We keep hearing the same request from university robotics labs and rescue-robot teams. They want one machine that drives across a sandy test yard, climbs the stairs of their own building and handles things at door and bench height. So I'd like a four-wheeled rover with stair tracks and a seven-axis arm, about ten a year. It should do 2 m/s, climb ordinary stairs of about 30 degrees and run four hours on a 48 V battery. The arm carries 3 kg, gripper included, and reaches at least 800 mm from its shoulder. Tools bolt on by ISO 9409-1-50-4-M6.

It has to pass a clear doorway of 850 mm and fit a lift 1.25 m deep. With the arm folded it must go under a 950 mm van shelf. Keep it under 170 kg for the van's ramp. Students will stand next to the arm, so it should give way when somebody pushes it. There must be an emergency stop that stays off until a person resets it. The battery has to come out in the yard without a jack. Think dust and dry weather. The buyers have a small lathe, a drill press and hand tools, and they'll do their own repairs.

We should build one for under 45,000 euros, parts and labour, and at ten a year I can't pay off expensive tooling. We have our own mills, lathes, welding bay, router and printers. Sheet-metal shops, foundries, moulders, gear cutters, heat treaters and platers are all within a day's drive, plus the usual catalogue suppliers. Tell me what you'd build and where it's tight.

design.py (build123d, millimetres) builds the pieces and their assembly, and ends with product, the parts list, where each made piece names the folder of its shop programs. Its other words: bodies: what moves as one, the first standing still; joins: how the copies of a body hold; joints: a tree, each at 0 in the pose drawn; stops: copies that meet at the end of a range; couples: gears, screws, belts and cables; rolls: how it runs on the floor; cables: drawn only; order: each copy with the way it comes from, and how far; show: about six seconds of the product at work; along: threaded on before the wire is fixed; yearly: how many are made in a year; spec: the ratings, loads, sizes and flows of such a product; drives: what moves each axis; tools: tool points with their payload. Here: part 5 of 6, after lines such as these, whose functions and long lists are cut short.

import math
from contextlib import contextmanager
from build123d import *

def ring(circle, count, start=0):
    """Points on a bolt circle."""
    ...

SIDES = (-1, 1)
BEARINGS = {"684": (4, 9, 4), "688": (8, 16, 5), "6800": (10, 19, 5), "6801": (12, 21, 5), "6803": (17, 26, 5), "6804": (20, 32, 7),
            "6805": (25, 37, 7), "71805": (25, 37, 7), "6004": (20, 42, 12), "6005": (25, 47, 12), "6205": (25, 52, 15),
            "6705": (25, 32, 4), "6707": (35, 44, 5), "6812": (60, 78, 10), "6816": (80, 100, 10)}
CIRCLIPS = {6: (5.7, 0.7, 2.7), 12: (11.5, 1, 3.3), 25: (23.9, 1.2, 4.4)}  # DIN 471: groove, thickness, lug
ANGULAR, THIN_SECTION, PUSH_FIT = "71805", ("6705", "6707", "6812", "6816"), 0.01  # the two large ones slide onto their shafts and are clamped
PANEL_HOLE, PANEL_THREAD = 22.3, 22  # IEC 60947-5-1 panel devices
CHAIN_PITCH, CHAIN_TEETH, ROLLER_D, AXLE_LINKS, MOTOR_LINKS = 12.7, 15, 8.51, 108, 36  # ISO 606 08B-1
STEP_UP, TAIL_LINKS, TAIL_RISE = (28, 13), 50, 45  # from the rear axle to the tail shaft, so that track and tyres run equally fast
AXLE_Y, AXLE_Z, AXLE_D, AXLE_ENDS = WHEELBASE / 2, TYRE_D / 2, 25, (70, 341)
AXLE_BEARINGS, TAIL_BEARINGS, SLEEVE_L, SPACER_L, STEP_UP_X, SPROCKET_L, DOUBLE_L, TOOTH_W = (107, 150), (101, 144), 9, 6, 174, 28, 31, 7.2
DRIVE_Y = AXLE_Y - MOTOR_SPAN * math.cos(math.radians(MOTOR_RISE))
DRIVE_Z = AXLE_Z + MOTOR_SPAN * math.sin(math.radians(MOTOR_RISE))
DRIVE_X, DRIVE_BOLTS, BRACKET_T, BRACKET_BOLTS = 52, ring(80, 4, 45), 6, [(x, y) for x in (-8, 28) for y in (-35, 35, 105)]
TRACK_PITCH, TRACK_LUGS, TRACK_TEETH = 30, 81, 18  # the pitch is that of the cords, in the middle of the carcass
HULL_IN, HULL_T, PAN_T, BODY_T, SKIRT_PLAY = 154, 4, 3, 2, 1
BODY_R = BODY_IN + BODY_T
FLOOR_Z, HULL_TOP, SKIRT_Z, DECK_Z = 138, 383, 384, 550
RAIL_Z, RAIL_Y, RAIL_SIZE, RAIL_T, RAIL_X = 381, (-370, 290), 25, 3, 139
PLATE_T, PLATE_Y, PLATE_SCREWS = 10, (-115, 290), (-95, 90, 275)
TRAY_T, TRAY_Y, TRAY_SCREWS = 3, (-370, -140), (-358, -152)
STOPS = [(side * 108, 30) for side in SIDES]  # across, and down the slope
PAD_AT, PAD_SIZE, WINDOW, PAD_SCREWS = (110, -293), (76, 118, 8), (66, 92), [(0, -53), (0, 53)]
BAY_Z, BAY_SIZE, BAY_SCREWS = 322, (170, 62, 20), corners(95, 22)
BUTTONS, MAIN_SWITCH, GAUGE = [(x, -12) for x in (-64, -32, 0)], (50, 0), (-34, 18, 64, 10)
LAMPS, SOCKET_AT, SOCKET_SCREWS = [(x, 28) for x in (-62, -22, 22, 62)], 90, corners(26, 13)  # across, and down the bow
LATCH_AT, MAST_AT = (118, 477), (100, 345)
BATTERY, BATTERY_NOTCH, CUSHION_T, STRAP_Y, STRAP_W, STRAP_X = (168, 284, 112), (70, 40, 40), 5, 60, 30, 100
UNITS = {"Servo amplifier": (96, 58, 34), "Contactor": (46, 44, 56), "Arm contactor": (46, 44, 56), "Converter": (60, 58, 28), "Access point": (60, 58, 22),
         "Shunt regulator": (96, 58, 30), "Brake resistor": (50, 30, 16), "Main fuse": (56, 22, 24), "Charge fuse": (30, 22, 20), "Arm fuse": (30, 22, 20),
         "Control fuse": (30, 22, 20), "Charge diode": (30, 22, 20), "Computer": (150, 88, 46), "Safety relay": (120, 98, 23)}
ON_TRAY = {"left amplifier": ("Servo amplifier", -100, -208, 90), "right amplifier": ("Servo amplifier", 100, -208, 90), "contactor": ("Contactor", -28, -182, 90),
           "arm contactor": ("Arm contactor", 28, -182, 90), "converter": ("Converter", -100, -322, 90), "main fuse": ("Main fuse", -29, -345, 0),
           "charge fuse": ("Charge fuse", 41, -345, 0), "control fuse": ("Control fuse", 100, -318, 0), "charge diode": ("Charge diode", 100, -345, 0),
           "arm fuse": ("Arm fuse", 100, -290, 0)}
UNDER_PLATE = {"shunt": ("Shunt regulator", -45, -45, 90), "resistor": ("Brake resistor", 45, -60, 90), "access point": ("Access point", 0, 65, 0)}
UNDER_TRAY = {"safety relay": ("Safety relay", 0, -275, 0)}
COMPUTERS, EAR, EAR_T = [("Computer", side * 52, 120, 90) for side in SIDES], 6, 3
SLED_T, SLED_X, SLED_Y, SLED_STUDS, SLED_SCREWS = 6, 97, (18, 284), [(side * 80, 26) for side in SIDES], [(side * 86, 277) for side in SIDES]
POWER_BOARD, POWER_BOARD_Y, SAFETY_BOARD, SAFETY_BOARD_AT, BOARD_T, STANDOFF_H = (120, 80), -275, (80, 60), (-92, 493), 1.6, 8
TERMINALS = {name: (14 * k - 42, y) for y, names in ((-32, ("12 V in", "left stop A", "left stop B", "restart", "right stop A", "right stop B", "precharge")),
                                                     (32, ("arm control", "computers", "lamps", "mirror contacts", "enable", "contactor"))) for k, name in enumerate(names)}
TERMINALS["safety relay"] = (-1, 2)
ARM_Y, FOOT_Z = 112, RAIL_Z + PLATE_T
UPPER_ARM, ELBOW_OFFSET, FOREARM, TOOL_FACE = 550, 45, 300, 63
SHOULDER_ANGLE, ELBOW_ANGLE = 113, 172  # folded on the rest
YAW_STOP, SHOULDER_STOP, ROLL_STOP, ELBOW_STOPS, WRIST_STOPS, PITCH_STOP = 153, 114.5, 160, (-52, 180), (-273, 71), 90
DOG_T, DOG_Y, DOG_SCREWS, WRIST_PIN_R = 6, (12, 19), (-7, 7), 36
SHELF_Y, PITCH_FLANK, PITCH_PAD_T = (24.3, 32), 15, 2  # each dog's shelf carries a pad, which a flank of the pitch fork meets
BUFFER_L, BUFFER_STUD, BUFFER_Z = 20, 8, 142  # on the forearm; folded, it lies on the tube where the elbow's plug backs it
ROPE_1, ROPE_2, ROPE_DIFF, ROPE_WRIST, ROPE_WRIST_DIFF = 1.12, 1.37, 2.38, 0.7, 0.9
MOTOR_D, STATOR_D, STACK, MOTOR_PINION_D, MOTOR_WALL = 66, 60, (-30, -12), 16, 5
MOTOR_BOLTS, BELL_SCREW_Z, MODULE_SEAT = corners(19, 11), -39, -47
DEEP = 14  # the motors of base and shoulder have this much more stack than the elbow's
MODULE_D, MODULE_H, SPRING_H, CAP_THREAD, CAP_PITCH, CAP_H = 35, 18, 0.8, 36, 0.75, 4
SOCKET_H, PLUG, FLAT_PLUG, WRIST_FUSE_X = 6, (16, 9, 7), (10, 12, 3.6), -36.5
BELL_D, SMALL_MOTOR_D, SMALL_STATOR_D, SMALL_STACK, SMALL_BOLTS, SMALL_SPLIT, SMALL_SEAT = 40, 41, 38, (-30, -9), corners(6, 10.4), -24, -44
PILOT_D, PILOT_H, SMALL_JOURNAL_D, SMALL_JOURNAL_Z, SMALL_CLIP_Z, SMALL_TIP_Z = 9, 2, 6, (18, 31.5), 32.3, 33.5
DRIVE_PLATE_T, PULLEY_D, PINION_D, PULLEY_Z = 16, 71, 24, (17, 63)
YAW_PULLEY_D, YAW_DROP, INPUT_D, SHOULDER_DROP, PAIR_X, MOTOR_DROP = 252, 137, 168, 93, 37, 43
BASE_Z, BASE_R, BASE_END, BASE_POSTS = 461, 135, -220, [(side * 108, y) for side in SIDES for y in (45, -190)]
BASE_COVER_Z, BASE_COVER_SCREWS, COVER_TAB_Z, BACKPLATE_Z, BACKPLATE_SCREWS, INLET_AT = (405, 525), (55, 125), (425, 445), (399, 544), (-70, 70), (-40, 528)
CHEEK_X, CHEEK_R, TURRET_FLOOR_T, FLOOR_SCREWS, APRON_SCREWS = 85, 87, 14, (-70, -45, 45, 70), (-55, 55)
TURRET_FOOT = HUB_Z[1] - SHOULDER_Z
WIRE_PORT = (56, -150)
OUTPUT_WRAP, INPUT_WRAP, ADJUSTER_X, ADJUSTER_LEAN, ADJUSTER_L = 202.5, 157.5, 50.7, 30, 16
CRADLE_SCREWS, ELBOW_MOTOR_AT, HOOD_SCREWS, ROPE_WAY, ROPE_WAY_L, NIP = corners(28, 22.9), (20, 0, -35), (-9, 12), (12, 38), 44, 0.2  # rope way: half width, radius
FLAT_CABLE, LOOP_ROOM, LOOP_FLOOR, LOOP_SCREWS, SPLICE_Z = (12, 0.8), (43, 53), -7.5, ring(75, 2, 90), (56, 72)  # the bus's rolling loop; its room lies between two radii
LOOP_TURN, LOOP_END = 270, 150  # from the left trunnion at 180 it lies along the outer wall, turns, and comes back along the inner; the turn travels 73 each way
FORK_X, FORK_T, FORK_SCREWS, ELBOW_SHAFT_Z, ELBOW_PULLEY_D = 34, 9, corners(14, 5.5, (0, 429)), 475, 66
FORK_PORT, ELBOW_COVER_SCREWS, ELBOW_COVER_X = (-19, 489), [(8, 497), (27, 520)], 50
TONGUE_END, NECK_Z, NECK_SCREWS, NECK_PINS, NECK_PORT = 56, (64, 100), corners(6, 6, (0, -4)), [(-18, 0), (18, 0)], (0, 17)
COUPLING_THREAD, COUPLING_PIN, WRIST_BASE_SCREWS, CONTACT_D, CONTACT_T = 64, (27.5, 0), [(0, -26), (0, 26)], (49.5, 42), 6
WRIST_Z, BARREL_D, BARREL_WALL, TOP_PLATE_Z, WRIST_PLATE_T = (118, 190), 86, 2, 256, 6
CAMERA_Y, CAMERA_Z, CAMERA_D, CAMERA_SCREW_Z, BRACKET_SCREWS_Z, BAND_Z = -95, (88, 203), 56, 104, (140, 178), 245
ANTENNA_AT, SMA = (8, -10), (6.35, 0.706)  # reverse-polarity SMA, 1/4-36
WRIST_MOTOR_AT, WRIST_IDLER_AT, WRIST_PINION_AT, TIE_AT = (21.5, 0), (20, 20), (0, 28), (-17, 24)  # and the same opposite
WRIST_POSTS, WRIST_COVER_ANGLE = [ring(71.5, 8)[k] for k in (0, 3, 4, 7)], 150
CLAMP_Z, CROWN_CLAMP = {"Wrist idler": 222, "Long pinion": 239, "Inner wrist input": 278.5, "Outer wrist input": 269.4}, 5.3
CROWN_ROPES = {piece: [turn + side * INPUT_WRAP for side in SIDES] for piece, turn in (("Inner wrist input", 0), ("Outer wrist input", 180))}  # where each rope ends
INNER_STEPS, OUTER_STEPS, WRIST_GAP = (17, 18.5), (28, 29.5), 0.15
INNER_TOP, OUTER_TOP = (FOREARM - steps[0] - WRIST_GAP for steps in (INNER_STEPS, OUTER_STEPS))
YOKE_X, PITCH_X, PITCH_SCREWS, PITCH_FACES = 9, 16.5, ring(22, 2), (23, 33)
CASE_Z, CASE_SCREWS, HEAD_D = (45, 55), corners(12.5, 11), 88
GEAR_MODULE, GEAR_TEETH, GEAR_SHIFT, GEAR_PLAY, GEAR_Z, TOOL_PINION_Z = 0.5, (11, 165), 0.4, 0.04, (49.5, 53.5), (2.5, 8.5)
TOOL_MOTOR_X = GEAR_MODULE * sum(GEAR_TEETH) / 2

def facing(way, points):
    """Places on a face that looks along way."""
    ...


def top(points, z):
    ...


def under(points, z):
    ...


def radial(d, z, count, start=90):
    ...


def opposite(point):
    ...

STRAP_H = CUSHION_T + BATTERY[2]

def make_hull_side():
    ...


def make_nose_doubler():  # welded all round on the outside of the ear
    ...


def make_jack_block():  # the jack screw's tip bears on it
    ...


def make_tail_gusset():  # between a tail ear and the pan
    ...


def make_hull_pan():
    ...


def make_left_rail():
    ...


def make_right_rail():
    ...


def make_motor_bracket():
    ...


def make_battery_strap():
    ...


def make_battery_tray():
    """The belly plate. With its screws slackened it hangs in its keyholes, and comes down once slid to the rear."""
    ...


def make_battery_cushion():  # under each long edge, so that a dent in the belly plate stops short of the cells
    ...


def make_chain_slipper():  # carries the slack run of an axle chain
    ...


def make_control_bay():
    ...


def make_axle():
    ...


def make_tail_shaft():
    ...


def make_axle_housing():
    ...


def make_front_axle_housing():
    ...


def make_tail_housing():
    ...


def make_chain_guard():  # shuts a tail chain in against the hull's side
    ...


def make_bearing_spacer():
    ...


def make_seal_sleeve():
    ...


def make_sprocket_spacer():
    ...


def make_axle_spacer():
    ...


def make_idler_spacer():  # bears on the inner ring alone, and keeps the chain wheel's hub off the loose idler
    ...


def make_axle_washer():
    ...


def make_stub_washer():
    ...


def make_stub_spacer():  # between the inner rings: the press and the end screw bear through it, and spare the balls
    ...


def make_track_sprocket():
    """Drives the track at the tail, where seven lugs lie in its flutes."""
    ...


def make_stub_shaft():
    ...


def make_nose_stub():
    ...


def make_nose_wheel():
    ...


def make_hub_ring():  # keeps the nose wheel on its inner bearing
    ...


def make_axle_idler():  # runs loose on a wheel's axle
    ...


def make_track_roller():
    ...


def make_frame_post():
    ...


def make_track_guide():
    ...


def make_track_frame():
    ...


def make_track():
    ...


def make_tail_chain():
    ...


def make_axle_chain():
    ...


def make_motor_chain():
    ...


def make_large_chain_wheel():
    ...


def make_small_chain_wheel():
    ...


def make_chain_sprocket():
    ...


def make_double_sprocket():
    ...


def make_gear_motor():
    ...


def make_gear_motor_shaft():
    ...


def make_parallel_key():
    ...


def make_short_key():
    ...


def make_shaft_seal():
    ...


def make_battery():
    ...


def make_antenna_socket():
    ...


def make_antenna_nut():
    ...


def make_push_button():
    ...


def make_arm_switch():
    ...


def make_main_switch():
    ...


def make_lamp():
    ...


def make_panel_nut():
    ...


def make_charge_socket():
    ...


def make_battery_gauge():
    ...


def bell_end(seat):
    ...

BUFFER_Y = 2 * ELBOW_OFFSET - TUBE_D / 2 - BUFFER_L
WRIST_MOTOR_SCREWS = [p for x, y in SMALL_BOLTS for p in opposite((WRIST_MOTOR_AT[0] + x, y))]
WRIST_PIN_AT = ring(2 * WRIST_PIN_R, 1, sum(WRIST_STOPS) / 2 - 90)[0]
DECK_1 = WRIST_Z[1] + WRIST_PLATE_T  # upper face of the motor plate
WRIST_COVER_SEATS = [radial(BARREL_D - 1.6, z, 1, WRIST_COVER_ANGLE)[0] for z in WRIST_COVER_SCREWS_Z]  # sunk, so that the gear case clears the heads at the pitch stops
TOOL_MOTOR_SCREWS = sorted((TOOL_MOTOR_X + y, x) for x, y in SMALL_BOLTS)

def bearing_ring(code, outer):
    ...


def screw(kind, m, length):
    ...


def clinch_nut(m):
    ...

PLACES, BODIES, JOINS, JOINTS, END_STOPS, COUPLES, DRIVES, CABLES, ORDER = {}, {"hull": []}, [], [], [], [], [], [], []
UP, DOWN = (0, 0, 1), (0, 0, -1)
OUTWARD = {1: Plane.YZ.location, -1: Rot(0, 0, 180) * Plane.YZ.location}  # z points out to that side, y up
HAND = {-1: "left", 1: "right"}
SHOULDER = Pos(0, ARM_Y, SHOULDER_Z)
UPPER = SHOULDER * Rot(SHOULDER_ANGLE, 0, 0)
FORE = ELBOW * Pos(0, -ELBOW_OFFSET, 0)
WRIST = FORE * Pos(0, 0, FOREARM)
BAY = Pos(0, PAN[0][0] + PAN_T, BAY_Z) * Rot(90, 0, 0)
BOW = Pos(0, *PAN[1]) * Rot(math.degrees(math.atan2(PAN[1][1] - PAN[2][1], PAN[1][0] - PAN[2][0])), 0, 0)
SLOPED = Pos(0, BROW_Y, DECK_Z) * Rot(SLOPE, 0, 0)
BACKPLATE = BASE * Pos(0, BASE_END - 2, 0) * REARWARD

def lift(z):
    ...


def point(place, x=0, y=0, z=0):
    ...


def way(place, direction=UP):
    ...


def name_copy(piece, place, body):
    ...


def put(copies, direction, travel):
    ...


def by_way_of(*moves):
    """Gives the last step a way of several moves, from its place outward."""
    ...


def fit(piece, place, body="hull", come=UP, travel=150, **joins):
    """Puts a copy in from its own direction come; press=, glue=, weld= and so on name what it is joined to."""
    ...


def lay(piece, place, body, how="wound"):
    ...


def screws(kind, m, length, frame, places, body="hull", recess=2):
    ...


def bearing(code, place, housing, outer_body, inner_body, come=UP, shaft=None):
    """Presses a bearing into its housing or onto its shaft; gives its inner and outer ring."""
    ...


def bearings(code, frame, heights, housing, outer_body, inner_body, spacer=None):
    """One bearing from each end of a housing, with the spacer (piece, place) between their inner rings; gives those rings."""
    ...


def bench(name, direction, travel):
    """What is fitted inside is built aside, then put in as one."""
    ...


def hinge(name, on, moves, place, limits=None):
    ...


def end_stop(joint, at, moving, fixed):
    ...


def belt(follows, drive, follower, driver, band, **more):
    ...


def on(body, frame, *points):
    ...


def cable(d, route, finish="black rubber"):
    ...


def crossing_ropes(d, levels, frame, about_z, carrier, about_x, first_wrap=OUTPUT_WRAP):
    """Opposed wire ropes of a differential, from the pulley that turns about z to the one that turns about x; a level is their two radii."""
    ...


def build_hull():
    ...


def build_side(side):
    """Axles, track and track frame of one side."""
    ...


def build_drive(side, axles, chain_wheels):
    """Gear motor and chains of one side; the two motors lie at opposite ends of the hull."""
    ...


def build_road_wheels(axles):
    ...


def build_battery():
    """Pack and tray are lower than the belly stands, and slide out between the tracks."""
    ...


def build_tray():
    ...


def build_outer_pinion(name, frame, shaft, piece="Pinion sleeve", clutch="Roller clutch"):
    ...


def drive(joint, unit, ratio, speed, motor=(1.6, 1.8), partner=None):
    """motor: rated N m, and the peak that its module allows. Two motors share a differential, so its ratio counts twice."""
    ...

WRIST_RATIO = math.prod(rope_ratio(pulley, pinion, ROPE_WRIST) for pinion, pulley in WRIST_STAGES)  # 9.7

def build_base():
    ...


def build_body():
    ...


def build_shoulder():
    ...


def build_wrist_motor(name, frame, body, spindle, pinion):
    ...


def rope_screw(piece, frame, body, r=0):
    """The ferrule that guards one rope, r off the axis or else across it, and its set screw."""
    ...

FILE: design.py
def build_wrist(tube):
    hinge("wrist roll", "forearm", "wrist yoke", FORE * lift(216), WRIST_STOPS)
    hinge("wrist pitch", "wrist yoke", "pitch body", WRIST * OUTWARD[1], (-PITCH_STOP, PITCH_STOP))
    hinge("tool roll", "pitch body", "tool", WRIST * lift(CASE_Z[0]), (-172, 172))
    trains = {"inner": FORE, "outer": FORE * Rot(0, 0, 180)}
    plate = fit("Wrist motor plate", FORE, "forearm")
    motors = {train: build_wrist_motor(f"{train} wrist motor", frame * Pos(*WRIST_MOTOR_AT, WRIST_Z[1]), "forearm", "Wrist motor shaft", "Wrist motor pinion") for train, frame in trains.items()}
    screws("Countersunk", 3, 10, FORE, top(WRIST_MOTOR_SCREWS, DECK_1), "forearm")
    shafts, upper_rings = {}, []
    for train, frame in trains.items():
        seat, joint = frame * Pos(*WRIST_MOTOR_AT, WRIST_Z[1]), f"{train} wrist motor"
        build_outer_pinion(joint, seat, motors[train][0], "Wrist pinion sleeve", "Wrist clutch")
        fit("Circlip 6", seat * lift(SMALL_CLIP_Z), joint, travel=10, snap=motors[train][0])
        for piece, at in (("Wrist idler", WRIST_IDLER_AT), ("Long pinion", WRIST_PINION_AT)):
            joint, axis = f"{train} {piece.lower()}", frame * Pos(at)
            hinge(joint, "forearm", joint, axis * lift(DECK_1))
            foot, _ = bearing("684", axis * lift(DECK_1 - 4), plate, "forearm", joint)
            with bench(joint, way(axis), 80):
                shafts[joint] = fit(piece, axis, joint, press=foot)
                rope_screw(piece, axis, joint)
                upper_rings.append(bearing("684", axis * lift(TOP_PLATE_Z), None, "forearm", joint, UP, shafts[joint])[1])
    with bench("wrist housing", way(FORE, DOWN), 90):  # after the shafts, which are pressed in with an anvil under the plate
        fit("Wrist housing", FORE, "forearm")
        end_stop("elbow", ELBOW_STOPS[1] - ELBOW_ANGLE, fit("Elbow buffer", FORE * radial(2 * BUFFER_Y, BUFFER_Z, 1)[0], "forearm", travel=10), tube)
        base = fit("Wrist base", FORE, "forearm", DOWN)
        screws("Cap", 4, 16, FORE, under(WRIST_BASE_SCREWS, NECK_Z[1] + 10), "forearm")
        fit("Dowel pin 3x8", FORE * Pos(*COUPLING_PIN, NECK_Z[1] - 2), "forearm", DOWN, press=base)
        fit("Wrist contacts", FORE, "forearm", DOWN, glue=base)
    screws("Cap", 4, 14, FORE, top(opposite(TIE_AT), DECK_1), "forearm")
    for at in WRIST_POSTS:
        fit("Wrist post", FORE * Pos(at), "forearm")
    with bench("wrist head", way(FORE), 100):
        lid = fit("Wrist top plate", FORE, "forearm", press=upper_rings)
        pin = fit("Dowel pin 4x12", FORE * Pos(*WRIST_PIN_AT, TOP_PLATE_Z), "forearm", press=lid)
        steady, _ = bearing("6707", FORE * lift(TOP_PLATE_Z + 1), lid, "forearm", "outer wrist input")
        with bench("wrist inputs", way(FORE), 100):
            inputs = {"inner": fit("Inner wrist input", FORE, "inner wrist input")}
            with bench("outer wrist input", way(FORE, DOWN), 70):
                inputs["outer"] = fit("Outer wrist input", FORE, "outer wrist input", press=steady)
                for z, come in ((238, DOWN), (OUTER_TOP - 4, UP)):
                    bearing("6705", FORE * lift(z), inputs["outer"], "outer wrist input", "inner wrist input", come, inputs["inner"])
            for piece, radii in (("Inner wrist input", INNER_STEPS), ("Outer wrist input", OUTER_STEPS)):
                for angle in CROWN_ROPES[piece]:
                    rope_screw(piece, FORE * Rot(0, 0, angle - 90), piece.lower(), radii[1] - CROWN_CLAMP)
        drums = {"inner": fit("Inner input drum", FORE, "inner wrist input", DOWN, glue=inputs["inner"]), "outer": inputs["outer"]}
        yoke_rings = bearings("6801", FORE, (223, INNER_TOP - 5), inputs["inner"], "inner wrist input", "wrist yoke")
        yoke = fit("Wrist yoke", FORE, "wrist yoke", press=yoke_rings)
        with bench("yoke boss", way(FORE, DOWN), 40):
            boss = fit("Yoke boss", FORE, "forearm", glue=plate)
            for z, come in ((DECK_1 + 1, DOWN), (216, UP)):
                bearing("6801", FORE * lift(z), boss, "forearm", "wrist yoke", come, yoke)
        fit("Circlip 12", FORE * lift(DECK_1 + 1), "wrist yoke", DOWN, 20, snap=yoke)
    screws("Cap", 4, 70, FORE, top(WRIST_POSTS, TOP_PLATE_Z + WRIST_PLATE_T - 1.5), "forearm")
    dogs, pads = {}, {}
    for side, piece in zip(SIDES, ("Stop dog", "Pitch dog")):
        half = WRIST * Rot(0, 0, 90 + 90 * side)
        dogs[side] = fit(piece, half * OUTWARD[1] * lift(-DOG_T / 2), "wrist yoke", (1, 0, 0), 30)
        screws("Cap", 3, 12, half, facing((0, 1, 0), [(0, DOG_Y[1], z) for z in DOG_SCREWS]), "wrist yoke")
        pads[side] = fit("Pitch pad", half * lift(-PITCH_FLANK - PITCH_PAD_T), "wrist yoke", travel=40, glue=dogs[side])
    for angle in WRIST_STOPS:
        end_stop("wrist roll", angle, dogs[-1], pin)
    for (train, frame), last, z in zip(trains.items(), ("wrist roll", "outer wrist input"), (227, 245)):
        first, second = f"{train} wrist idler", f"{train} long pinion"
        belt(f"{train} wrist motor", first, motors[train][0], shafts[first], lay("First wrist ropes", frame * lift(199), "forearm"))
        belt(first, second, shafts[first], shafts[second], lay("Second wrist ropes", frame * lift(211), "forearm"))
        belt(second, last, shafts[second], drums[train], lay("Third wrist ropes", frame * lift(z), "forearm"))
    for frame in trains.values():
        fit("Wrist cover", frame, "forearm", (-1, 0, 0), 60)
    build_camera()
    for frame in trains.values():
        screws("Button", 3, 6, frame, WRIST_COVER_SEATS, "forearm")
    journals = {side: bearing("6801", WRIST * OUTWARD[side] * lift(YOKE_X - 5), yoke, "wrist yoke", "pitch body")[0] for side in SIDES}
    with bench("pitch fork", way(WRIST), 150):  # takes the tool's bearings while it can stand on an anvil
        fork = fit("Pitch fork", WRIST, "pitch body")
        spindle = [bearing("6801", WRIST * lift(CASE_Z[0] - 16), fork, "pitch body", "tool")[0]]
        fit("Tool spacer", WRIST * lift(CASE_Z[0] - 11), "pitch body")
        spindle.append(bearing("6801", WRIST * lift(CASE_Z[0] - 5), fork, "pitch body", "tool")[0])
    for side, pad in pads.items():
        end_stop("wrist pitch", side * PITCH_STOP, fork, pad)
    for (train, frame), side, size, radii, face in zip(trains.items(), (1, -1), ("Small", "Large"), (INNER_STEPS, OUTER_STEPS), PITCH_FACES):
        joint = f"{train} wrist input"
        hinge(joint, "wrist yoke" if side > 0 else "inner wrist input", joint, FORE * lift(240))
        fit(f"{size} pitch pulley", WRIST * OUTWARD[side], "pitch body", glue=journals[side])
        screws("Countersunk", 3, face - 11, WRIST * OUTWARD[side], top(PITCH_SCREWS, face), "pitch body")
        crossing_ropes(ROPE_WRIST_DIFF, [(r, r) for r in radii], frame * lift(FOREARM) * Rot(180, 0, 0), joint, "wrist yoke", "pitch body", INPUT_WRAP)
        COUPLES.append({"follows": joint, "drive": "wrist pitch", "ratio": 1 if side > 0 else -2, "cable": True})  # the outer one rides on the inner, and turns against it
    with bench("tool drive", way(WRIST), 100):
        fit("Gear case", WRIST, "pitch body")
        pinion, unit = build_wrist_motor("tool motor", WRIST * Pos(TOOL_MOTOR_X, 0, CASE_Z[0]) * Rot(0, 0, 90), "pitch body", "Tool motor shaft", "Tool pinion")
        screws("Countersunk", 3, 8, WRIST, top(TOOL_MOTOR_SCREWS[:2], CASE_Z[0] + 4), "pitch body")
        screws("Countersunk", 3, 14, WRIST, top(TOOL_MOTOR_SCREWS[2:], CASE_Z[1]), "pitch body")
    screws("Countersunk", 3, 10, WRIST, top(CASE_SCREWS, CASE_Z[0] + 4), "pitch body")
    with bench("tool plate", way(WRIST), 50):
        flange = fit("Tool plate", WRIST, "tool", glue=spindle)
        gear = fit("Tool gear", WRIST, "tool", DOWN, press=flange)
    fit("Circlip 12", WRIST * lift(CASE_Z[0] - 16), "tool", snap=flange)
    by_way_of(way(WRIST, (0, 0, -8)), way(WRIST, (0, 70, 0)))  # in between yoke and fork
    COUPLES.append({"follows": "tool motor", "drive": "tool roll", "ratio": -GEAR_TEETH[1] / GEAR_TEETH[0], "between": [pinion, gear]})
    drive("wrist roll", motors["inner"][1], 2 * WRIST_RATIO, 360, (0.18, 0.31), "wrist pitch")
    drive("wrist pitch", motors["outer"][1], 2 * WRIST_RATIO, 360, (0.18, 0.31), "wrist roll")
    drive("tool roll", unit, GEAR_TEETH[1] / GEAR_TEETH[0], 360, (0.07, 0.12))  # the module limits the current to spare the teeth


def build_camera():
    mount = FORE * Pos(0, CAMERA_Y)
    fit("Camera bracket", FORE, "forearm", (0, -1, 0))
    screws("Cap", 4, 12, FORE, facing((0, -1, 0), [(0, -39, z) for z in BRACKET_SCREWS_Z]), "forearm")
    fit("Band clamp", FORE * lift(BAND_Z), "forearm", clamp="Wrist cover-1")
    put([name_copy(piece, mount, "forearm") for piece in ("Camera", "Camera back")], way(FORE, (0, -1, 0)), 60)
    fit("Antenna", mount * Pos(*ANTENNA_AT, CAMERA_Z[0] - 2), "forearm", DOWN, 10)
    screws("Hexagon", 6, 16, FORE, facing((0, 1, 0), [(0, CAMERA_Y + CAMERA_D / 2 + 8, CAMERA_SCREW_Z)]), "forearm")


build_hull()
RUNNING_GEAR = {side: build_side(side) for side in SIDES}
AXLES = {joint: frame for axles, _ in RUNNING_GEAR.values() for joint, frame in axles.items()}
build_drive(-1, *RUNNING_GEAR[-1])
build_drive(1, *RUNNING_GEAR[1])
build_battery()
build_tray()
build_base()
build_body()
build_road_wheels(AXLES)
ARM_TUBE = build_shoulder()
with bench("wrist", way(FORE), 16):
    build_wrist(ARM_TUBE)


# ================================================================ materials, finishes and bought parts
ALU, ALU_SHEET, ALU_HARD, STEEL, SHAFT_STEEL, STAINLESS, ACETAL = ("aluminium 6061-T6", "aluminium 5052-H32", "aluminium 7075-T6", "mild steel S235",
                                                                   "hardened shaft steel", "stainless steel 303", "acetal (POM)")
HULL_STEEL = "structural steel S355"
RED, WHITE, BLACK = "#6e1622 paint", "#e6e3df paint", "black plastic"
MADE = {
    (HULL_STEEL, RED): ["Hull side", "Hull pan", "Nose doubler", "Tail gusset"],
    (STEEL, RED): ["Left rail", "Right rail", "Jack block"],
    (HULL_STEEL, "zinc steel"): ["Motor bracket", "Idler spacer"],
    (ALU_SHEET, RED): ["Body wall", "Deck", "Body end", "Chin plate", "Elbow well", "Well end", "Well lip", "Drain tube", "Track frame", "Service hatch", "Side hatch"],
    (ALU, RED): ["Battery tray"],
    (ALU_SHEET, "aluminium"): ["Electronics tray", "Backplate", "Computer sled", "Hub ring"],
    (STEEL, "zinc steel"): ["Battery strap"],
    (SHAFT_STEEL, "ground steel"): ["Axle", "Tail shaft", "Elbow shaft", "Wrist motor shaft", "Tool motor shaft"],
    ("case-hardening steel 16MnCr5", "blackened steel"): ["Motor shaft", "Elbow motor shaft", "Wrist motor pinion"],
    (STAINLESS, "stainless steel"): ["Stub shaft", "Nose stub", "Stub spacer", "Seal sleeve", "Spacer ring", "Axle washer", "Stub washer", "Pinion sleeve", "Wrist pinion sleeve"],
    ("stainless steel 420", "stainless steel"): ["Tool pinion"],
    (ALU_HARD, "dark grey hard anodised"): ["Tool gear"],
    (ACETAL, BLACK): ["Nose wheel", "Axle idler", "Track roller", "Chain slipper", "Elbow rest", "Display bezel"],
    ("HDPE", BLACK): ["Track guide"],
    (ALU, "aluminium"): ["Arm plate", "Frame post", "Axle housing", "Front axle housing", "Tail housing", "Bearing spacer", "Sprocket spacer", "Axle spacer", "Wheel hub", "Motor housing",
                         "Elbow motor housing", "Motor bell", "Tensioner cup", "Module cap", "Wrist motor housing", "Wrist motor bell", "Pulley pinion", "Base plate",
                         "Base post", "King post", "King post cap", "Yaw spacer", "Turret hub", "Yaw pulley", "Turret floor", "Stop horn", "Turret cheek", "Input pulley",
                         "Differential body", "Roll lug", "Roll spacer", "Output pulley", "Motor cradle", "Elbow pinion", "Forearm neck", "Coupling ring", "Wrist base",
                         "Wrist motor plate", "Wrist top plate", "Yoke boss", "Inner wrist input", "Inner input drum", "Outer wrist input", "Pitch fork",
                         "Small pitch pulley", "Large pitch pulley", "Tool spacer", "Elbow tensioner cup"],
    (ALU_HARD, "aluminium"): ["Trunnion", "Wrist idler", "Long pinion", "Wrist yoke", "Wrist post", "Tool plate", "Stop dog", "Pitch dog"],
    (ALU, "black anodised"): ["Track sprocket", "Elbow hub"],
    (ALU, "#857a74 anodised"): ["Elbow drum"],
    (ALU, WHITE): ["Arm tube", "Elbow plug", "Left fork cheek", "Right fork cheek", "Elbow block", "Wrist housing", "Gear case"],
    ("PA12", WHITE): ["Shoulder cover", "Turret cover", "Shoulder hood", "Tail hood", "Wrist cover", "Camera bracket"],
    ("PA12", "#4a484e paint"): ["Left elbow cover", "Right elbow cover", "Collar ring"],
    ("PA12", "#77706c plastic"): ["Control bay"],
    ("PA12", BLACK): ["Chain guard", "Cable drum", "Splice cup"],
    ("ABS", "white plastic"): ["Base cover"],
    ("rubber EPDM", "black rubber"): ["Rest pad", "Side pad", "Turret seal", "Battery cushion"],
    ("rubber NBR", "black rubber"): ["Pitch pad"],
    ("FR4", "green"): ["Power board", "Safety board"],
}


def thread(d, pitch, start, end, male=False):
    return {"male": male, "d": d, "pitch": pitch, "from": list(start), "to": list(end)}


def bought(name, material, finish, grams, *threads):
    return {"bought": name, "material": material, "finish": finish, "grams": grams, **({"threads": list(threads)} if threads else {})}


def rope(d, use, grams):
    return bought(f"stainless wire rope {d} mm with crimped brass ball ends, {use}", "stainless steel", "steel", grams)


WHEEL = "pneumatic wheel 370 x 135, turf tyre on a three-spoke cast rim, 150 kg"
GEAR_MOTOR = "brushless servo gear motor 48 V 1 kW, planetary gearbox 28:1, encoder, spring-applied brake"
MAIN_MOTOR = "frameless torque motor 60 x 32, bore 20, 48 V, 1.6 N m"
ELBOW_MOTOR = "frameless torque motor 60 x 18, bore 20, 48 V, 1.0 N m"
WRIST_MOTOR = "frameless torque motor 38 x 21, bore 5.5, 48 V, 0.18 N m"
CAMERA = "wireless network camera 12 V 4 W"
BARREL = thread(PANEL_THREAD, 1, (0, 0, 0), (0, 0, -14), True)
SHAFT_END = AXLE_ENDS[0] - DRIVE_X + SPROCKET_L - 0.5
PIECES = {name: {"folder": name.lower().replace(" ", "_"), "material": material, "finish": finish} for (material, finish), names in MADE.items() for name in names}
PIECES |= {
    "Tyre": bought(WHEEL, "rubber", "#332c2c rubber", 2900),
    "Rim": bought(WHEEL, "aluminium", "aluminium", 1250),
    "Track": bought(f"endless corded rubber track belt, 52 wide, with {TRACK_LUGS} cleats and drive lugs", "rubber", "#3a3a3e rubber", 2100),
    "Axle chain": bought(f"roller chain 08B-1, simplex, {AXLE_LINKS} pitches", "steel", "steel", 960),
    "Motor chain": bought(f"roller chain 08B-1, simplex, {MOTOR_LINKS} pitches", "steel", "steel", 320),
    "Tail chain": bought(f"sealed roller chain 08B-1, simplex, {TAIL_LINKS} pitches", "steel", "steel", 440),
    "Large chain wheel": bought("chain wheel of 28 teeth for 12.7 mm roller chain, keyed 25 mm bore, without set screws", "steel C45", "zinc steel", 740),
    "Small chain wheel": bought("chain wheel of 13 teeth for 12.7 mm roller chain, keyed 25 mm bore, without set screws", "steel C45", "zinc steel", 210),
    "Chain sprocket": bought("chain wheel of 15 teeth for 12.7 mm roller chain, keyed 25 mm bore, without set screws", "steel C45", "steel", 300),
    "Double sprocket": bought("double chain wheel of 15 teeth for two single 12.7 mm roller chains, keyed 25 mm bore", "steel C45", "steel", 400),
    "Short key": bought("parallel key DIN 6885 A 8 x 7 x 25", "steel C45", "steel", 10),
    "Charge fuse": bought("blade fuse 58 V 20 A in its holder", "PBT", BLACK, 20),
    "Arm fuse": bought("blade fuse 58 V 10 A in its holder", "PBT", BLACK, 20),
    "Control fuse": bought("blade fuse 58 V 5 A in its holder", "PBT", BLACK, 20),
    "Wrist fuse": bought("resettable fuse 60 V 3 A in a potted case", "epoxy", BLACK, 2),
    "Charge diode": bought("ideal diode module 60 V 30 A", "aluminium", "black paint", 30),
    "Shunt regulator": bought("shunt regulator 56 V with its resistor, 1000 J a stop", "aluminium", "black paint", 230),
    "Brake resistor": bought("aluminium-housed resistor 0.33 ohm, 500 J a stop", "aluminium", "aluminium", 35),
    "Antenna socket": bought("RP-SMA bulkhead socket on a coaxial lead", "brass", "gold", 5, thread(*SMA, (0, 0, 8), (0, 0, -PAN_T), True)),
    "Antenna nut": bought("bulkhead nut 1/4-36", "brass", "gold", 0.4, thread(*SMA, (0, 0, 0), (0, 0, 2))),
    "Mast antenna": bought("outdoor rod antenna 2.4 GHz, 175 long, RP-SMA", "ABS", "dark grey plastic", 20, thread(*SMA, (0, 0, 0), (0, 0, 7))),
    "Shoulder screw": bought("slotted shoulder screw DIN 923, shoulder 5.5 x 6", "steel", "zinc steel", 3, thread(4, 0.7, (0, 0, 0), (0, 0, -6), True)),
    "Edge trim": bought("rubber edge channel for 3 mm sheet", "rubber EPDM", "black rubber", 8),
    "Nose trim": bought("self-adhesive half-round rubber trim 5 x 2.5", "rubber EPDM", "grey rubber", 6),
    "Filter mat": bought("open-pored polyurethane filter foam 10 thick, with adhesive edges", "polyurethane", "black rubber", 4),
    "Gear motor": bought(GEAR_MOTOR, "steel", "black paint", 6200, *(thread(6, 1, (x, y, 0), (x, y, -14)) for x, y in DRIVE_BOLTS)),
    "Gear motor shaft": bought(GEAR_MOTOR, "steel", "steel", 400, thread(10, 1.5, (0, 0, SHAFT_END), (0, 0, SHAFT_END - 24))),
    "Parallel key": bought("parallel key DIN 6885 A 8 x 7 x 45", "steel C45", "steel", 19),
    "Shaft seal": bought("radial shaft seal 32 x 52 x 7, NBR", "rubber NBR", "black rubber", 12),
    "Battery": bought("lithium-ion battery 48 V 30 Ah with protection circuit and thermistor", "ABS", "#27408b plastic", 11500),
    "Servo amplifier": bought("servo amplifier 48 V, 25 A rated, 40 A peak, CAN, brake output", "aluminium", "black paint", 280),
    "Contactor": bought("DC contactor 48 V 150 A with mirror contact, coil 12 V 4 W", "PBT", BLACK, 300),
    "Arm contactor": bought("changeover DC contactor 48 V 80 A, break before make, with mirror contact, coil 12 V 4 W", "PBT", BLACK, 300),
    "Safety relay": bought("emergency stop safety relay 12 V 2.5 W, category 4, two channels with cross-short detection, monitored reset, two force-guided outputs of 6 A",
                           "PA6", "#f0c04a plastic", 190),
    "Converter": bought("fused DC converter 48 V to 12 V 10 A", "aluminium", "aluminium", 190),
    "Access point": bought("wireless access point 5 V 3 W", "ABS", "white plastic", 70),
    "Main fuse": bought("bolt-down fuse 58 V 80 A in its holder", "PBT", BLACK, 60),
    "Computer": bought("fanless computer 12 V 25 W with CAN and Ethernet", "aluminium", "dark grey paint", 1200),
    "Stop button": bought("emergency stop button 22 mm, 30 mm head, twist release, one-piece body, 2 NC", "PA6", "#c81e32 plastic", 35, BARREL),
    "Stop collar": bought("emergency stop collar 46 mm", "PA6", "#f0c04a plastic", 3),
    "Push button": bought("lit momentary push button 22 mm, 12 V", "PA6", "dark grey plastic", 20, BARREL),
    "Arm switch": bought("lit latching push button 22 mm, 12 V", "PA6", "dark grey plastic", 20, BARREL),
    "Main switch": bought("lit rotary main switch 22 mm, 60 V 10 A", "PA6", BLACK, 45, BARREL),
    "Lamp": bought("LED lamp 12 V 3 W, 39 mm, for a 22 mm hole", "PC", "white plastic", 35, BARREL),
    "Service socket": bought("Ethernet panel socket with cap, for a 22 mm hole", "PA6", BLACK, 25, BARREL),
    "Arm socket": bought("keyed circular connector, 8 poles, 20 A, for a 22 mm hole", "brass", "nickel", 45, BARREL),
    "Panel nut": bought("panel nut M22 x 1", "brass", "nickel", 6, thread(PANEL_THREAD, 1, (0, 0, 0), (0, 0, 4))),
    "Charge socket": bought("flanged charging socket 60 V 20 A, touch-proof female contacts, sealed", "zinc", "grey paint", 70),
    "Battery gauge": bought("LED bar battery gauge 48 V", "PC", "#d9cfc4 plastic", 10),
    "Status display": bought("status display module 5 V, 65 x 91, self-adhesive", "glass", "#dfe3f2 plastic", 70),
    "Motor stator": bought(MAIN_MOTOR, "laminated silicon steel", "copper", 370),
    "Motor rotor": bought(MAIN_MOTOR, "steel ring with neodymium magnets", "nickel", 220),
    "Elbow stator": bought(ELBOW_MOTOR, "laminated silicon steel", "copper", 230),
    "Elbow rotor": bought(ELBOW_MOTOR, "steel ring with neodymium magnets", "nickel", 130),
    "Wrist stator": bought(WRIST_MOTOR, "laminated silicon steel", "copper", 118),
    "Wrist rotor": bought(WRIST_MOTOR, "steel ring with neodymium magnets", "nickel", 40),
    "Module plug": bought("keyed angled plug, 8 poles, 10 A, with two cable entries", "PA6", BLACK, 2),
    "Wrist plug": bought("keyed flat plug, 8 poles, 3 A, with two cable entries", "PA6", BLACK, 1),
    "Forearm contacts": bought("ring connector, 4 sprung contacts, 5 A", "PBT", BLACK, 11),
    "Wrist contacts": bought("ring connector, 4 flat contacts, 5 A", "PBT", BLACK, 7),
    "Stop pin": bought("steel stop pin with a polyurethane sleeve 14 x 16, on a stud", "steel", "black rubber", 9, thread(5, 0.8, (0, 0, 0), (0, 0, -8), True)),
    "Bump stop": bought("bump stop 20 x 25, 90 Shore A, on a steel stud", "polyurethane", "black rubber", 14, thread(6, 1, (0, 0, 0), (0, 0, -10), True)),
    "Cable bush": bought("flanged nylon bush 11 x 13 x 14", "PA6", BLACK, 1),
    "Elbow buffer": bought("bump stop 20 x 20, 95 Shore A, on a steel stud", "polyurethane", "black rubber", 12, thread(6, 1, (0, 0, 0), (0, 0, -BUFFER_STUD), True)),
    "Rope ferrule": bought("soft brass rope ferrule 2 x 4, bore 1", "brass", "brass", 0.05),
    "Wrist clutch": bought("drawn-cup roller clutch HF0612, 6 x 10 x 12, 1.7 N m", "steel", "steel", 3),

    "Drive module": bought("potted servo drive module 35 x 18, 48 V 10 A, CAN, with encoder reader", "epoxy", BLACK, 43),
    "Encoder scale": bought("reflective encoder scale 19 mm, 4096 counts", "aluminium", "chrome", 1),
    "Disc spring": bought("disc spring 34 x 24 x 0.5, free height 1.2", "spring steel", "blackened steel", 2),
    "Roller clutch": bought("drawn-cup roller clutch with two rows of needles HFL0822, 8 x 12 x 22, 3.1 N m", "steel", "steel", 7),
    "Rope adjuster": bought("slotted rope adjuster screw, 6 x 16, with a cup for the ball end and a locking patch", "steel", "zinc steel", 3.5, thread(6, 1, (0, 0, 0), (0, 0, -ADJUSTER_L), True)),
    "Tensioner solenoid": bought("miniature push solenoid 7 mm with steel finger", "steel", "steel", 2),
    "First stage ropes": rope(ROPE_1, "first-stage pair", 20),
    "Long elbow ropes": rope(ROPE_1, "long first-stage pair", 22),
    "Yaw ropes": rope(ROPE_2, "doubled base pair", 60),
    "Shoulder ropes": rope(ROPE_2, "doubled shoulder pair", 48),
    "Elbow ropes": rope(ROPE_2, "doubled elbow rope", 22),
    "First wrist ropes": rope(ROPE_WRIST, "pair of 860", 3),
    "Second wrist ropes": rope(ROPE_WRIST, "pair of 610", 2),
    "Third wrist ropes": rope(ROPE_WRIST, "pair of 560", 2),
    "Camera": bought(CAMERA, "ABS", "#e6e3df plastic", 190, thread(6, 1, (0, CAMERA_D / 2, CAMERA_SCREW_Z), (0, CAMERA_D / 2 - 10, CAMERA_SCREW_Z))),
    "Camera back": bought(CAMERA, "ABS", "dark grey plastic", 8, thread(*SMA, (*ANTENNA_AT, CAMERA_Z[0] - 2), (*ANTENNA_AT, CAMERA_Z[0] - 8), True)),
    "Antenna": bought("rod antenna 2.4 GHz with knuckle, RP-SMA", "ABS", "dark grey plastic", 10, thread(*SMA, (0, 0, 0), (0, 0, -7))),
    "Band clamp": bought("worm-drive hose clamp 80 to 100, 9 wide", "stainless steel", "#77777c paint", 22),
    "Shim": bought("shim ring 10 x 13 x 1", "steel", "steel", 0.4),
    "Standoff": {"bought": "STANDOFF M3x8"},
}
for piece in PLACES:
    words = piece.split()
    if words[1:-1] == ["screw"]:
        PIECES[piece] = {"bought": {"Cap": "ISO4762", "Button": "ISO7380", "Countersunk": "ISO10642", "Hexagon": "ISO4017", "Set": "ISO4026"}[words[0]] + " " + words[2], "finish": "zinc steel"}
    elif words[0] == "Dowel":
        PIECES[piece] = {"bought": "ISO2338 " + words[-1]}
    elif words[0] == "Clinch":
        PIECES[piece] = {"bought": "CLINCH " + words[2]}
    elif words[0] == "Circlip":
        PIECES[piece] = {"bought": f"shaft circlip DIN 471 {words[1]} x {CIRCLIPS[int(words[1])][1]}", "material": "spring steel", "finish": "blackened steel", "flexible": True}
    elif words[:2] == ["Bearing", ANGULAR]:
        PIECES[piece] = {"bought": "angular contact ball bearing 25 x 37 x 7, 25 degrees, matched in pairs", "material": "bearing steel", "finish": "ground steel"}
    elif words[0] == "Bearing" and words[1] in THIN_SECTION:
        PIECES[piece] = {"bought": "thin section bearing {} x {} x {}, radial".format(*BEARINGS[words[1]]), "material": "bearing steel", "finish": "ground steel"}
    elif words[0] == "Bearing" and words[1] in BEARINGS:
        PIECES[piece] = {"bought": "BEARING " + words[1]}
for piece, seat in (("Motor bell", MODULE_SEAT), ("Wrist motor bell", SMALL_SEAT)):
    PIECES[piece]["threads"] = [thread(CAP_THREAD, CAP_PITCH, (0, 0, bell_end(seat)), (0, 0, seat - MODULE_H))]
PIECES["Module cap"]["threads"] = [thread(CAP_THREAD, CAP_PITCH, (0, 0, 0), (0, 0, -CAP_H), True)]
PIECES["Coupling ring"]["threads"] = [thread(COUPLING_THREAD, 1, (0, 0, NECK_Z[1] + 10), (0, 0, NECK_Z[1] - 0.5))]
PIECES["Wrist base"]["threads"] = [thread(COUPLING_THREAD, 1, (0, 0, NECK_Z[1]), (0, 0, NECK_Z[1] + 9), True)]

GAP_Y, PLUS, DATA = (TRAY_Y[1] + PLATE_Y[0]) / 2, "red rubber", "grey rubber"


def inboard(*points):
    return on("hull", Location(), *points)


def socket(unit, end, shift=0):
    """A socket of one of the units on or under the tray, or under the arm's plate."""
    piece, x, y, turn = (ON_TRAY | UNDER_TRAY | UNDER_PLATE)[unit]
    place = Pos(x, y, RAIL_Z) * Rot(0, 0, turn) * (lift(TRAY_T) if unit in ON_TRAY else Rot(180, 0, 0))
    return point(place, end * (UNITS[piece][0] / 2 - 9), shift, UNITS[piece][2] + 5)


def terminal(name):
    x, y = TERMINALS[name]
    return x, POWER_BOARD_Y + y, RAIL_Z + STANDOFF_H + BOARD_T


def over(p, z, dy=0):
    return p[0], p[1] + dy, z


def arc_between(a, b, z):
    at = lambda share, height: (a[0] + (b[0] - a[0]) * share, a[1] + (b[1] - a[1]) * share, height)
    return [a, at(0.08, (a[2] + 2 * z) / 3), at(0.5, z), at(0.92, (b[2] + 2 * z) / 3), b]


def bridge(a, b, z):
    """An arch from one socket to another."""
    return inboard(*arc_between(a, b, z))


def descent(start, x, z):
    """From a socket on the tray, over the height z and down through the gap behind the tray at x."""
    return inboard(*arc_between(start, (x, GAP_Y, 400), z), (x, GAP_Y, 365))


def port(computer, x, lane):
    """Rearward under the arm's plate at x = lane, up through its window, and into a computer's socket."""
    _, middle, y, _ = COMPUTERS[computer]
    x, face, z = math.copysign(x, middle), y + UNITS["Computer"][0] / 2 + 2, FOOT_Z + SLED_T + UNITS["Computer"][2] / 2
    return inboard((lane, -85, 325), (lane, 100, 335), (x, 195, 352), (x, face + 25, 385), (x, face + 17, z - 4), (x, face, z))


def wire_power():
    pack = lambda x: (x, (BATTERY_NOTCH[1] - BATTERY[1]) / 2, FLOOR_Z + STRAP_H - BATTERY_NOTCH[2] + 12)
    slack = lambda x: inboard(pack(x), (x, -112, 258), (x, -80, 270), (x, -45, 274), (x, -28, 298), (x, -48, 322), (x, -95, 328), (x, -122, 345))  # lets the battery down to the ground
    cable(8, slack(0) + inboard((0, GAP_Y, 400), (0, -165, 440), (0, -250, 440), (-40, -325, 440), socket("main fuse", -1)), PLUS)
    cable(8, bridge(socket("main fuse", 1), socket("contactor", 1), 480), PLUS)
    cable(8, bridge(socket("main fuse", 1, 4), socket("control fuse", -1), 452), PLUS)
    cable(8, bridge(socket("main fuse", 1, -4), socket("charge fuse", -1), 438), PLUS)
    cable(5, bridge(socket("charge fuse", 1), socket("charge diode", -1), 432), PLUS)
    cable(8, bridge(socket("contactor", -1), socket("arm fuse", -1), 470), PLUS)
    cable(4, bridge(socket("arm fuse", 1), socket("arm contactor", -1), 462), PLUS)
    for side in SIDES:
        amplifier, gland = f"{HAND[side]} amplifier", (side * 128, -side * DRIVE_Y, DRIVE_Z + 39)
        cable(8, bridge(socket("contactor", -1, -side * 10), socket(amplifier, 1, side * 6), 484), PLUS)
        cable(8, slack(side * 16) + descent(socket(amplifier, 1, side * 19), side * 16, 466)[::-1])
        run = [(side * 112, -135, 365), (side * 120, -175, 352)] if side > 0 else [(side * 112, -115, 358), (side * 118, -70, 348), (side * 122, 160, 360), (side * 128, 200, 352)]
        cable(13, inboard(*arc_between(socket(amplifier, -1, -side * 12), (side * 112, GAP_Y, 400), 480), *run, gland), "orange rubber")
    cable(5, descent(socket("left amplifier", 1, 8), -45, 445) + inboard((-45, -115, 330), over(socket("shunt", -1), 326, -8), socket("shunt", -1)))
    cable(4, descent(socket("arm contactor", -1, -12), 45, 470) + inboard((45, -105, 343), over(socket("resistor", -1), 345, -6), socket("resistor", -1)), PLUS)
    cable(4, bridge(socket("resistor", 1), socket("shunt", 1), 330))
    cable(4, bridge(socket("left amplifier", 1, 19), socket("converter", -1, 18), 452))
    cable(5, bridge(socket("converter", 1), terminal("12 V in"), 440))
    charge = lambda x: on("hull", BOW * Pos(x, -SOCKET_AT), (0, 0, -26), (0, 0, -52))
    cable(5, charge(8) + inboard((14, -322, 290), (60, -335, 345), (92, -378, 368), (96, -378, 415), over(socket("charge diode", 1), 435, -15), socket("charge diode", 1)), PLUS)
    cable(8, charge(-4) + inboard((-10, -275, 310), (-10, -230, 345), (-26, -150, 345)) + descent(socket("left amplifier", 1, -12), -30, 456)[::-1])


def wire_controls():
    inlet = lambda x, z: [(x - INLET_AT[0], -152, INLET_AT[1] + z - 2), (x - INLET_AT[0], ARM_Y + BASE_END - 20, INLET_AT[1] + z)]
    for number, side in enumerate(SIDES):
        stop = SLOPED * Pos(STOPS[number][0], -STOPS[number][1])
        for x, channel in ((-4, "A"), (4, "B")):
            end = terminal(f"{HAND[side]} stop {channel}")
            cable(3, on("hull", stop, (x, 0, -30), (x, 0, -55)) + inboard((side * 70 + x, -325, 462), over(end, 420), end))
        cable(3, bridge(terminal("enable"), socket(f"{HAND[side]} amplifier", -1, side * 16), 445))
        cable(3, bridge(terminal("mirror contacts"), socket(("contactor", "arm contactor")[number], -1, side * 16), 458))
        display = (side * PAD_AT[0], PAD_AT[1], DECK_Z)
        cable(3, inboard(display, over(display, 520), (side * 85, -150, 495), (side * 68, GAP_Y, 420), (side * 68, GAP_Y, 365)) + port(0, 22 + 6 * number, side * 68))
        cable(4, descent(terminal("computers"), -58 + 3 * side, 470) + port(number, 16, -58 + 3 * side))
    cable(3, bridge(terminal("contactor"), socket("contactor", -1, 16), 462))
    cable(3, bridge(terminal("precharge"), socket("arm fuse", 1, -4), 430), PLUS)
    cable(3, bridge(socket("converter", -1, -8), terminal("precharge"), 458), PLUS)
    cable(4, inboard(socket("arm contactor", 1, -12), (42, -172, 495), *inlet(0, 5)), PLUS)
    cable(4, inboard(socket("right amplifier", 1, -8), (90, -172, 475), (55, -172, 505), *inlet(5, 2)))
    cable(3, inboard(socket("arm contactor", 1, 12), (22, -172, 495), *inlet(-5, 2)))
    cable(3, inboard(terminal("arm control"), (-38, -228, 460), (10, -190, 500), *inlet(-3, -4)))
    cable(4, inboard(*inlet(3, -4)[::-1], (56, -156, 500), (58, -132, 460), (58, GAP_Y, 365)) + port(1, 22, 58), DATA)
    cable(4, port(0, 34, 0)[2:][::-1] + inboard((0, 170, 348)) + port(1, 34, 0)[2:], DATA)
    cable(4, inboard(socket("access point", -1), (-26, 85, 335)) + port(0, 40, 0)[2:], DATA)
    mast = (*MAST_AT, HULL_TOP - PAN_T - 12)
    cable(3, inboard(socket("access point", 1), (30, 85, 335), (90, 200, 355), over(mast, 348, -20), mast))
    cable(4, bridge(socket("left amplifier", -1, -4), socket("right amplifier", -1, 4), 455), DATA)
    cable(4, descent(socket("right amplifier", 1, -19), 92, 445) + port(0, 46, 84), DATA)
    cable(4, inboard((17 - BODY_R, *LATCH_AT), (-141, LATCH_AT[0] - 4, LATCH_AT[1]), (-141, LATCH_AT[0] - 22, 470), (-149, -100, 450), (-142, -124, 435), (-95, GAP_Y, 405), (-90, GAP_Y, 365))
          + port(0, 52, -86), DATA)
    riser = lambda x, end: inboard((x, -378, 368), (x, -378, 415), over(end, max(450, end[2] + 20), -15), end)
    behind = lambda at: on("hull", BAY * Pos(*at, -BAY_SIZE[2]), (0, 0, -32), (0, 4, -44), (0, 28 - at[1], -36))
    for (x, z), ends, finish in ((BUTTONS[1], (terminal("enable"), socket("arm contactor", -1, 8)), "black rubber"), (MAIN_SWITCH, (socket("converter", -1), socket("control fuse", 1)), PLUS)):
        for side, end in zip(SIDES, ends):
            cable(3, behind((x + 4 * side, z)) + riser(x + 4 * side, end), finish)
    cable(3, behind(BUTTONS[2]) + riser(BUTTONS[2][0], terminal("restart")))
    relay = socket("safety relay", 1, 30)
    cable(7, inboard(relay, over(relay, 338, -16), (28, -358, 345)) + riser(12, terminal("safety relay")), DATA)
    cable(3, behind(BUTTONS[0])[:2] + inboard((-68, -290, 346), (-76, -160, 350)) + port(0, 58, -78))
    cable(3, on("hull", BAY * Pos(*GAUGE[:2], -BAY_SIZE[2]), (12, 0, -12), (12, 8, -24)) + riser(GAUGE[0] + 12, socket("converter", -1, 8)))
    for x, v in LAMPS:
        cable(3, on("hull", BOW * Pos(x, -v), (0, 0, -32), (0, 0, -55)) + inboard((20 + x / 8, -300, 320), (20 + x / 8, -250, 346), (32 + x / 12, -150, 356), (32 + x / 12, GAP_Y, 390),
                                                                                 (58, -155, 410), (52, -218, 420), over(terminal("lamps"), 415, 12), terminal("lamps")))


def rolling_loop():
    """The bus crosses the arm's roll as 190 mm of flat cable, whose turn rolls between the differential's bore and the cable drum over all of the 320 degrees."""
    inner, outer = (r - side * 0.5 for side, r in zip(SIDES, LOOP_ROOM))
    at, bend = lambda r, angle, z=-0.5: (*ring(2 * r, 1, angle)[0], z), (outer - inner) / 2
    turn = [point(Rot(0, 0, LOOP_TURN), inner + bend + x, y, -0.5) for x, y in ring(2 * bend, 8)[1:4]]
    fixed = [at(SPLICE_Z[0] + 2, 180), at(SPLICE_Z[0], 180), at(outer + 1, 181), at(outer, 184), *(at(outer, angle) for angle in range(190, LOOP_TURN + 1, 5))]
    rolling = [*(at(inner, angle) for angle in range(LOOP_TURN, LOOP_END, -5)), *(at(inner + 0.3, LOOP_END, LOOP_FLOOR + z) for z in (3, 0, -3))]
    return on("differential", UPPER, *fixed, *turn[:2]) + on("upper arm", UPPER, turn[2], *rolling)


def wire_arm():
    left, roll, entry = SHOULDER * OUTWARD[-1], "upper arm", PLUG[0] / 2
    back = PLUG[2] / 2 - bell_end(MODULE_SEAT)  # from the elbow motor's face to the middle of its plug
    yaw_y, yaw_z, inlet = ARM_Y - YAW_DROP - MOTOR_DROP, BASE_Z - DRIVE_PLATE_T + MOTOR_WALL + back + DEEP, ARM_Y + BASE_END
    low, plug = -SHOULDER_DROP - MOTOR_DROP, CHEEK_X + DRIVE_PLATE_T - MOTOR_WALL - back - DEEP
    board = lambda x, y=-22: point(BACKPLATE * Pos(SAFETY_BOARD_AT), x, y, STANDOFF_H + BOARD_T)
    for x, y, z in (board(-24), board(3), board(-19, 22)):  # 12 V, contactor, CAN
        cable(3, inboard((4 - INLET_AT[0], inlet + 15, INLET_AT[1]), (52, inlet + 36, 527), (x - 14, inlet + 46, (z + 525) / 2), (x, inlet + 30, z), (x, y, z)))
    cable(6, inboard((-INLET_AT[0], inlet + 15, INLET_AT[1]), (50, inlet + 42, 522), (70, inlet + 48, 495), (76, inlet + 30, 474), board(16)), DATA)
    cable(6, inboard(board(22), (64, inlet + 32, 480), (52, yaw_y, 512), (30, yaw_y, yaw_z), (entry, yaw_y, yaw_z)), DATA)
    cable(6, inboard((-entry, yaw_y, yaw_z), (-45, yaw_y + 3, yaw_z - 4), (-90, -35, 476), (-92, -30, 435), (-86, 0, 415), (-50, 22, 420), (-14, 27, 420), (0, 48, 420), (0, ARM_Y - 25, 424), (0, ARM_Y, BASE_Z))
          + on("turret", left, (0, TURRET_FOOT, 0), (-26, low - 20, -6), (-24, low - 3, -plug), (-entry, low, -plug)), DATA)
    cable(6, on("turret", left, (entry, low, -plug), (28, low + 4, -plug), (26, low + 24, -3), (-26, low + 24, 3), (-28, low + 4, plug), (-entry, low, plug)), DATA)
    x, _, z = ELBOW_MOTOR_AT
    tail = lambda s: [(-42, s * 22.5, -19), (-52, s * 22, -25), (x - back, s * 14, z + 4), (x - back, s * entry, z)]
    cable(6, on("turret", left, (entry, low, plug), (26, low - 6, plug), (46, -148, 20), (*WIRE_PORT, 50), (*WIRE_PORT, 100), (70, -138, 111), (79.5, -110, 110),
                (79.5, -75, 110), (55, -35, 115), (20, -12, 128), (4, -2, 122), (0, 0, 108))
          + on("differential", left, (0, 0, SPLICE_Z[1]), (0, 0, SPLICE_Z[0] + 2)), DATA)
    cable(FLAT_CABLE[1], rolling_loop() + on(roll, UPPER, *tail(1)), DATA)
    cable(6, on(roll, UPPER, *tail(-1)[::-1], (-33.5, -18.5, -13), (-34, -13.5, -6), (WRIST_FUSE_X, -8, -3.5)), DATA)
    channel = -FORK_X - FORK_T - 2.5  # between the fork and its cover
    tube = lambda y: [(WRIST_FUSE_X, 8, -3.5), (-33, 14, -4.5), (-24, y + 13, -1), (-21, y + 6, 40), (-15, y - 10, 380), (-15, y - 12, 438), (-17, y - 20, 466), (-27, y - 20, 483),
                      (-39, y + FORK_PORT[0], FORK_PORT[1]), (channel + 1.5, y - 17, 494), (channel, y - 14, 501), (channel, y - 7, 514), (channel, y + 18, 540)]
    cable(4, on(roll, UPPER, *tube(2), (channel + 0.4, ELBOW_OFFSET - 13, UPPER_ARM - 3), (channel + 3, ELBOW_OFFSET - 3, UPPER_ARM), (-37, ELBOW_OFFSET, UPPER_ARM))
          + on("forearm", FORE, (-22, ELBOW_OFFSET, 0), (-3, 24, 10), (*NECK_PORT, 32), (*NECK_PORT, 72), (0, 19, NECK_Z[1] - CONTACT_T)), DATA)
    motor, flank, level = WRIST_MOTOR_AT[0] - 2, FLAT_PLUG[1] / 2, WRIST_Z[1] + bell_end(SMALL_SEAT) - FLAT_PLUG[2] / 2
    cable(3, on("forearm", FORE, (0, 16.8, NECK_Z[1] + CONTACT_T), (3, 15, 116), (12, 11.5, level), (18, 9, level), (motor, flank, level)), DATA)
    cable(3, on("forearm", FORE, (motor, -flank, level), (17, -9.3, level), (0, -12, level - 2), (-17, -9.3, level), (-motor, -flank, level)), DATA)
    tool, face = CASE_Z[0] + bell_end(SMALL_SEAT) - FLAT_PLUG[2] / 2, PITCH_FACES[1]
    cable(1.5, on("forearm", FORE, (-motor, flank, level), (-16, 9.5, level), (-6, 8, level - 1), (0, 6, level + 5), (0, 6, level + 12), (0, 6, WRIST_Z[1] - 16), (0, 6, WRIST_Z[1] - 8), (0, 1, WRIST_Z[1] + 3))
          + on("wrist yoke", WRIST, (0, 0, -95), (0, 0, -14), (0, 0, -6), (-1.8, 0, -1.8))
          + on("pitch body", WRIST, (-6, 0, 0), (-12, 0, 0), (5 - face, 0, 0), (-face - 1, 0, 0.8), (-face - 4, 0, 6), (-face - 3.5, -2, 26), (-30, -8, 37), (-19, -16.5, 42.5), (-12, -17, 43), (10, -17, 43),
               (20, -17, 41), (26, -16, 32), (27, -16, -14), (31, -16, tool + 1), (TOOL_MOTOR_X - 4, -16, tool), (TOOL_MOTOR_X, -11, tool), (TOOL_MOTOR_X, -FLAT_PLUG[0] / 2, tool)), DATA)
    cable(3, on("forearm", FORE, (-6, CAMERA_Y + 10, CAMERA_Z[0] - 6), (-12, -72, 71), (-30, -36, 78), (-37, -8, 70), (-33, -12, 42), (-33, -19, 8))
          + on(roll, UPPER, (-41, 66, 601), (-46, 22, 603), (-43, 6, 593), (-40, 12, 583), (-41, 18, 576), (channel, 20, 558), *tube(-3)[::-1]), "white rubber")


wire_power()
wire_controls()
wire_arm()


def placed(piece, shape):
    return [place * shape for place in PLACES[piece]]


if __name__ == "__main__":
    assembly = Compound(children=[
        *placed("Hull pan", make_hull_pan()),  # Hull pan
        *placed("Clinch nut M6", clinch_nut(6)),  # Clinch nut M6
        *placed("Hull side", make_hull_side()),  # Hull side
        *placed("Left rail", make_left_rail()),  # Left rail
        *placed("Clinch nut M4", clinch_nut(4)),  # Clinch nut M4
        *placed("Nose doubler", make_nose_doubler()),  # Nose doubler
        *placed("Jack block", make_jack_block()),  # Jack block
        *placed("Tail gusset", make_tail_gusset()),  # Tail gusset
        *placed("Right rail", make_right_rail()),  # Right rail
        *placed("Antenna socket", make_antenna_socket()),  # Antenna socket
        *placed("Antenna nut", make_antenna_nut()),  # Antenna nut
        *placed("Button screw M4x6", screw("Button", 4, 6)),  # Button screw M4x6
        *placed("Lamp", make_lamp()),  # Lamp
        *placed("Panel nut", make_panel_nut()),  # Panel nut
        *placed("Charge socket", make_charge_socket()),  # Charge socket
        *placed("Button screw M3x6", screw("Button", 3, 6)),  # Button screw M3x6
        *placed("Control bay", make_control_bay()),  # Control bay
        *placed("Push button", make_push_button()),  # Push button
        *placed("Arm switch", make_arm_switch()),  # Arm switch
        *placed("Main switch", make_main_switch()),  # Main switch
        *placed("Battery gauge", make_battery_gauge()),  # Battery gauge
        *placed("Button screw M3x8", screw("Button", 3, 8)),  # Button screw M3x8
        *placed("Axle housing", make_axle_housing()),  # Axle housing
        *placed("Front axle housing", make_front_axle_housing()),  # Front axle housing
        *placed("Bearing 6205 outer ring", bearing_ring("6205", outer=True)),  # Bearing 6205 outer ring
        *placed("Bearing 6205 inner ring", bearing_ring("6205", outer=False)),  # Bearing 6205 inner ring
        *placed("Bearing spacer", make_bearing_spacer()),  # Bearing spacer
        *placed("Shaft seal", make_shaft_seal()),  # Shaft seal
        *placed("Cap screw M6x14", screw("Cap", 6, 14)),  # Cap screw M6x14
        *placed("Axle", make_axle()),  # Axle
        *placed("Seal sleeve", make_seal_sleeve()),  # Seal sleeve
        *placed("Sprocket spacer", make_sprocket_spacer()),  # Sprocket spacer
        *placed("Short key", make_short_key()),  # Short key
        *placed("Double sprocket", make_double_sprocket()),  # Double sprocket
        *placed("Axle washer", make_axle_washer()),  # Axle washer
        *placed("Button screw M10x25", screw("Button", 10, 25)),  # Button screw M10x25
        *placed("Axle spacer", make_axle_spacer()),  # Axle spacer
        *placed("Axle idler", make_axle_idler()),  # Axle idler
        *placed("Bearing 6005 outer ring", bearing_ring("6005", outer=True)),  # Bearing 6005 outer ring
        *placed("Bearing 6005 inner ring", bearing_ring("6005", outer=False)),  # Bearing 6005 inner ring
        *placed("Tail housing", make_tail_housing()),  # Tail housing
        *placed("Tail shaft", make_tail_shaft()),  # Tail shaft
        *placed("Parallel key", make_parallel_key()),  # Parallel key
        *placed("Small chain wheel", make_small_chain_wheel()),  # Small chain wheel
        *placed("Large chain wheel", make_large_chain_wheel()),  # Large chain wheel
        *placed("Tail chain", make_tail_chain()),  # Tail chain
        *placed("Chain guard", make_chain_guard()),  # Chain guard
        *placed("Idler spacer", make_idler_spacer()),  # Idler spacer
        *placed("Track sprocket", make_track_sprocket()),  # Track sprocket
        *placed("Track roller", make_track_roller()),  # Track roller
        *placed("Bearing 6004 outer ring", bearing_ring("6004", outer=True)),  # Bearing 6004 outer ring
        *placed("Bearing 6004 inner ring", bearing_ring("6004", outer=False)),  # Bearing 6004 inner ring
        *placed("Stub spacer", make_stub_spacer()),  # Stub spacer
        *placed("Stub shaft", make_stub_shaft()),  # Stub shaft
        *placed("Stub washer", make_stub_washer()),  # Stub washer
        *placed("Button screw M8x16", screw("Button", 8, 16)),  # Button screw M8x16
        *placed("Button screw M5x12", screw("Button", 5, 12)),  # Button screw M5x12
        *placed("Nose wheel", make_nose_wheel()),  # Nose wheel
        *placed("Hub ring", make_hub_ring()),  # Hub ring
        *placed("Nose stub", make_nose_stub()),  # Nose stub
        *placed("Button screw M5x20", screw("Button", 5, 20)),  # Button screw M5x20
        *placed("Track", make_track()),  # Track
        *placed("Cap screw M6x70", screw("Cap", 6, 70)),  # Cap screw M6x70
        *placed("Frame post", make_frame_post()),  # Frame post
        *placed("Button screw M6x16", screw("Button", 6, 16)),  # Button screw M6x16
        *placed("Track guide", make_track_guide()),  # Track guide
        *placed("Track frame", make_track_frame()),  # Track frame
        *placed("Motor bracket", make_motor_bracket()),  # Motor bracket
        *placed("Gear motor", make_gear_motor()),  # Gear motor
        *placed("Gear motor shaft", make_gear_motor_shaft()),  # Gear motor shaft
        *placed("Cap screw M6x16", screw("Cap", 6, 16)),  # Cap screw M6x16
        *placed("Chain sprocket", make_chain_sprocket()),  # Chain sprocket
        *placed("Button screw M6x10", screw("Button", 6, 10)),  # Button screw M6x10
        *placed("Motor chain", make_motor_chain()),  # Motor chain
        *placed("Axle chain", make_axle_chain()),  # Axle chain
        *placed("Battery tray", make_battery_tray()),  # Battery tray
        *placed("Battery cushion", make_battery_cushion()),  # Battery cushion
        *placed("Battery", make_battery()),  # Battery
        *placed("Battery strap", make_battery_strap()),  # Battery strap
        *placed("Countersunk screw M4x12", screw("Countersunk", 4, 12)),  # Countersunk screw M4x12
        *placed("Chain slipper", make_chain_slipper()),  # Chain slipper
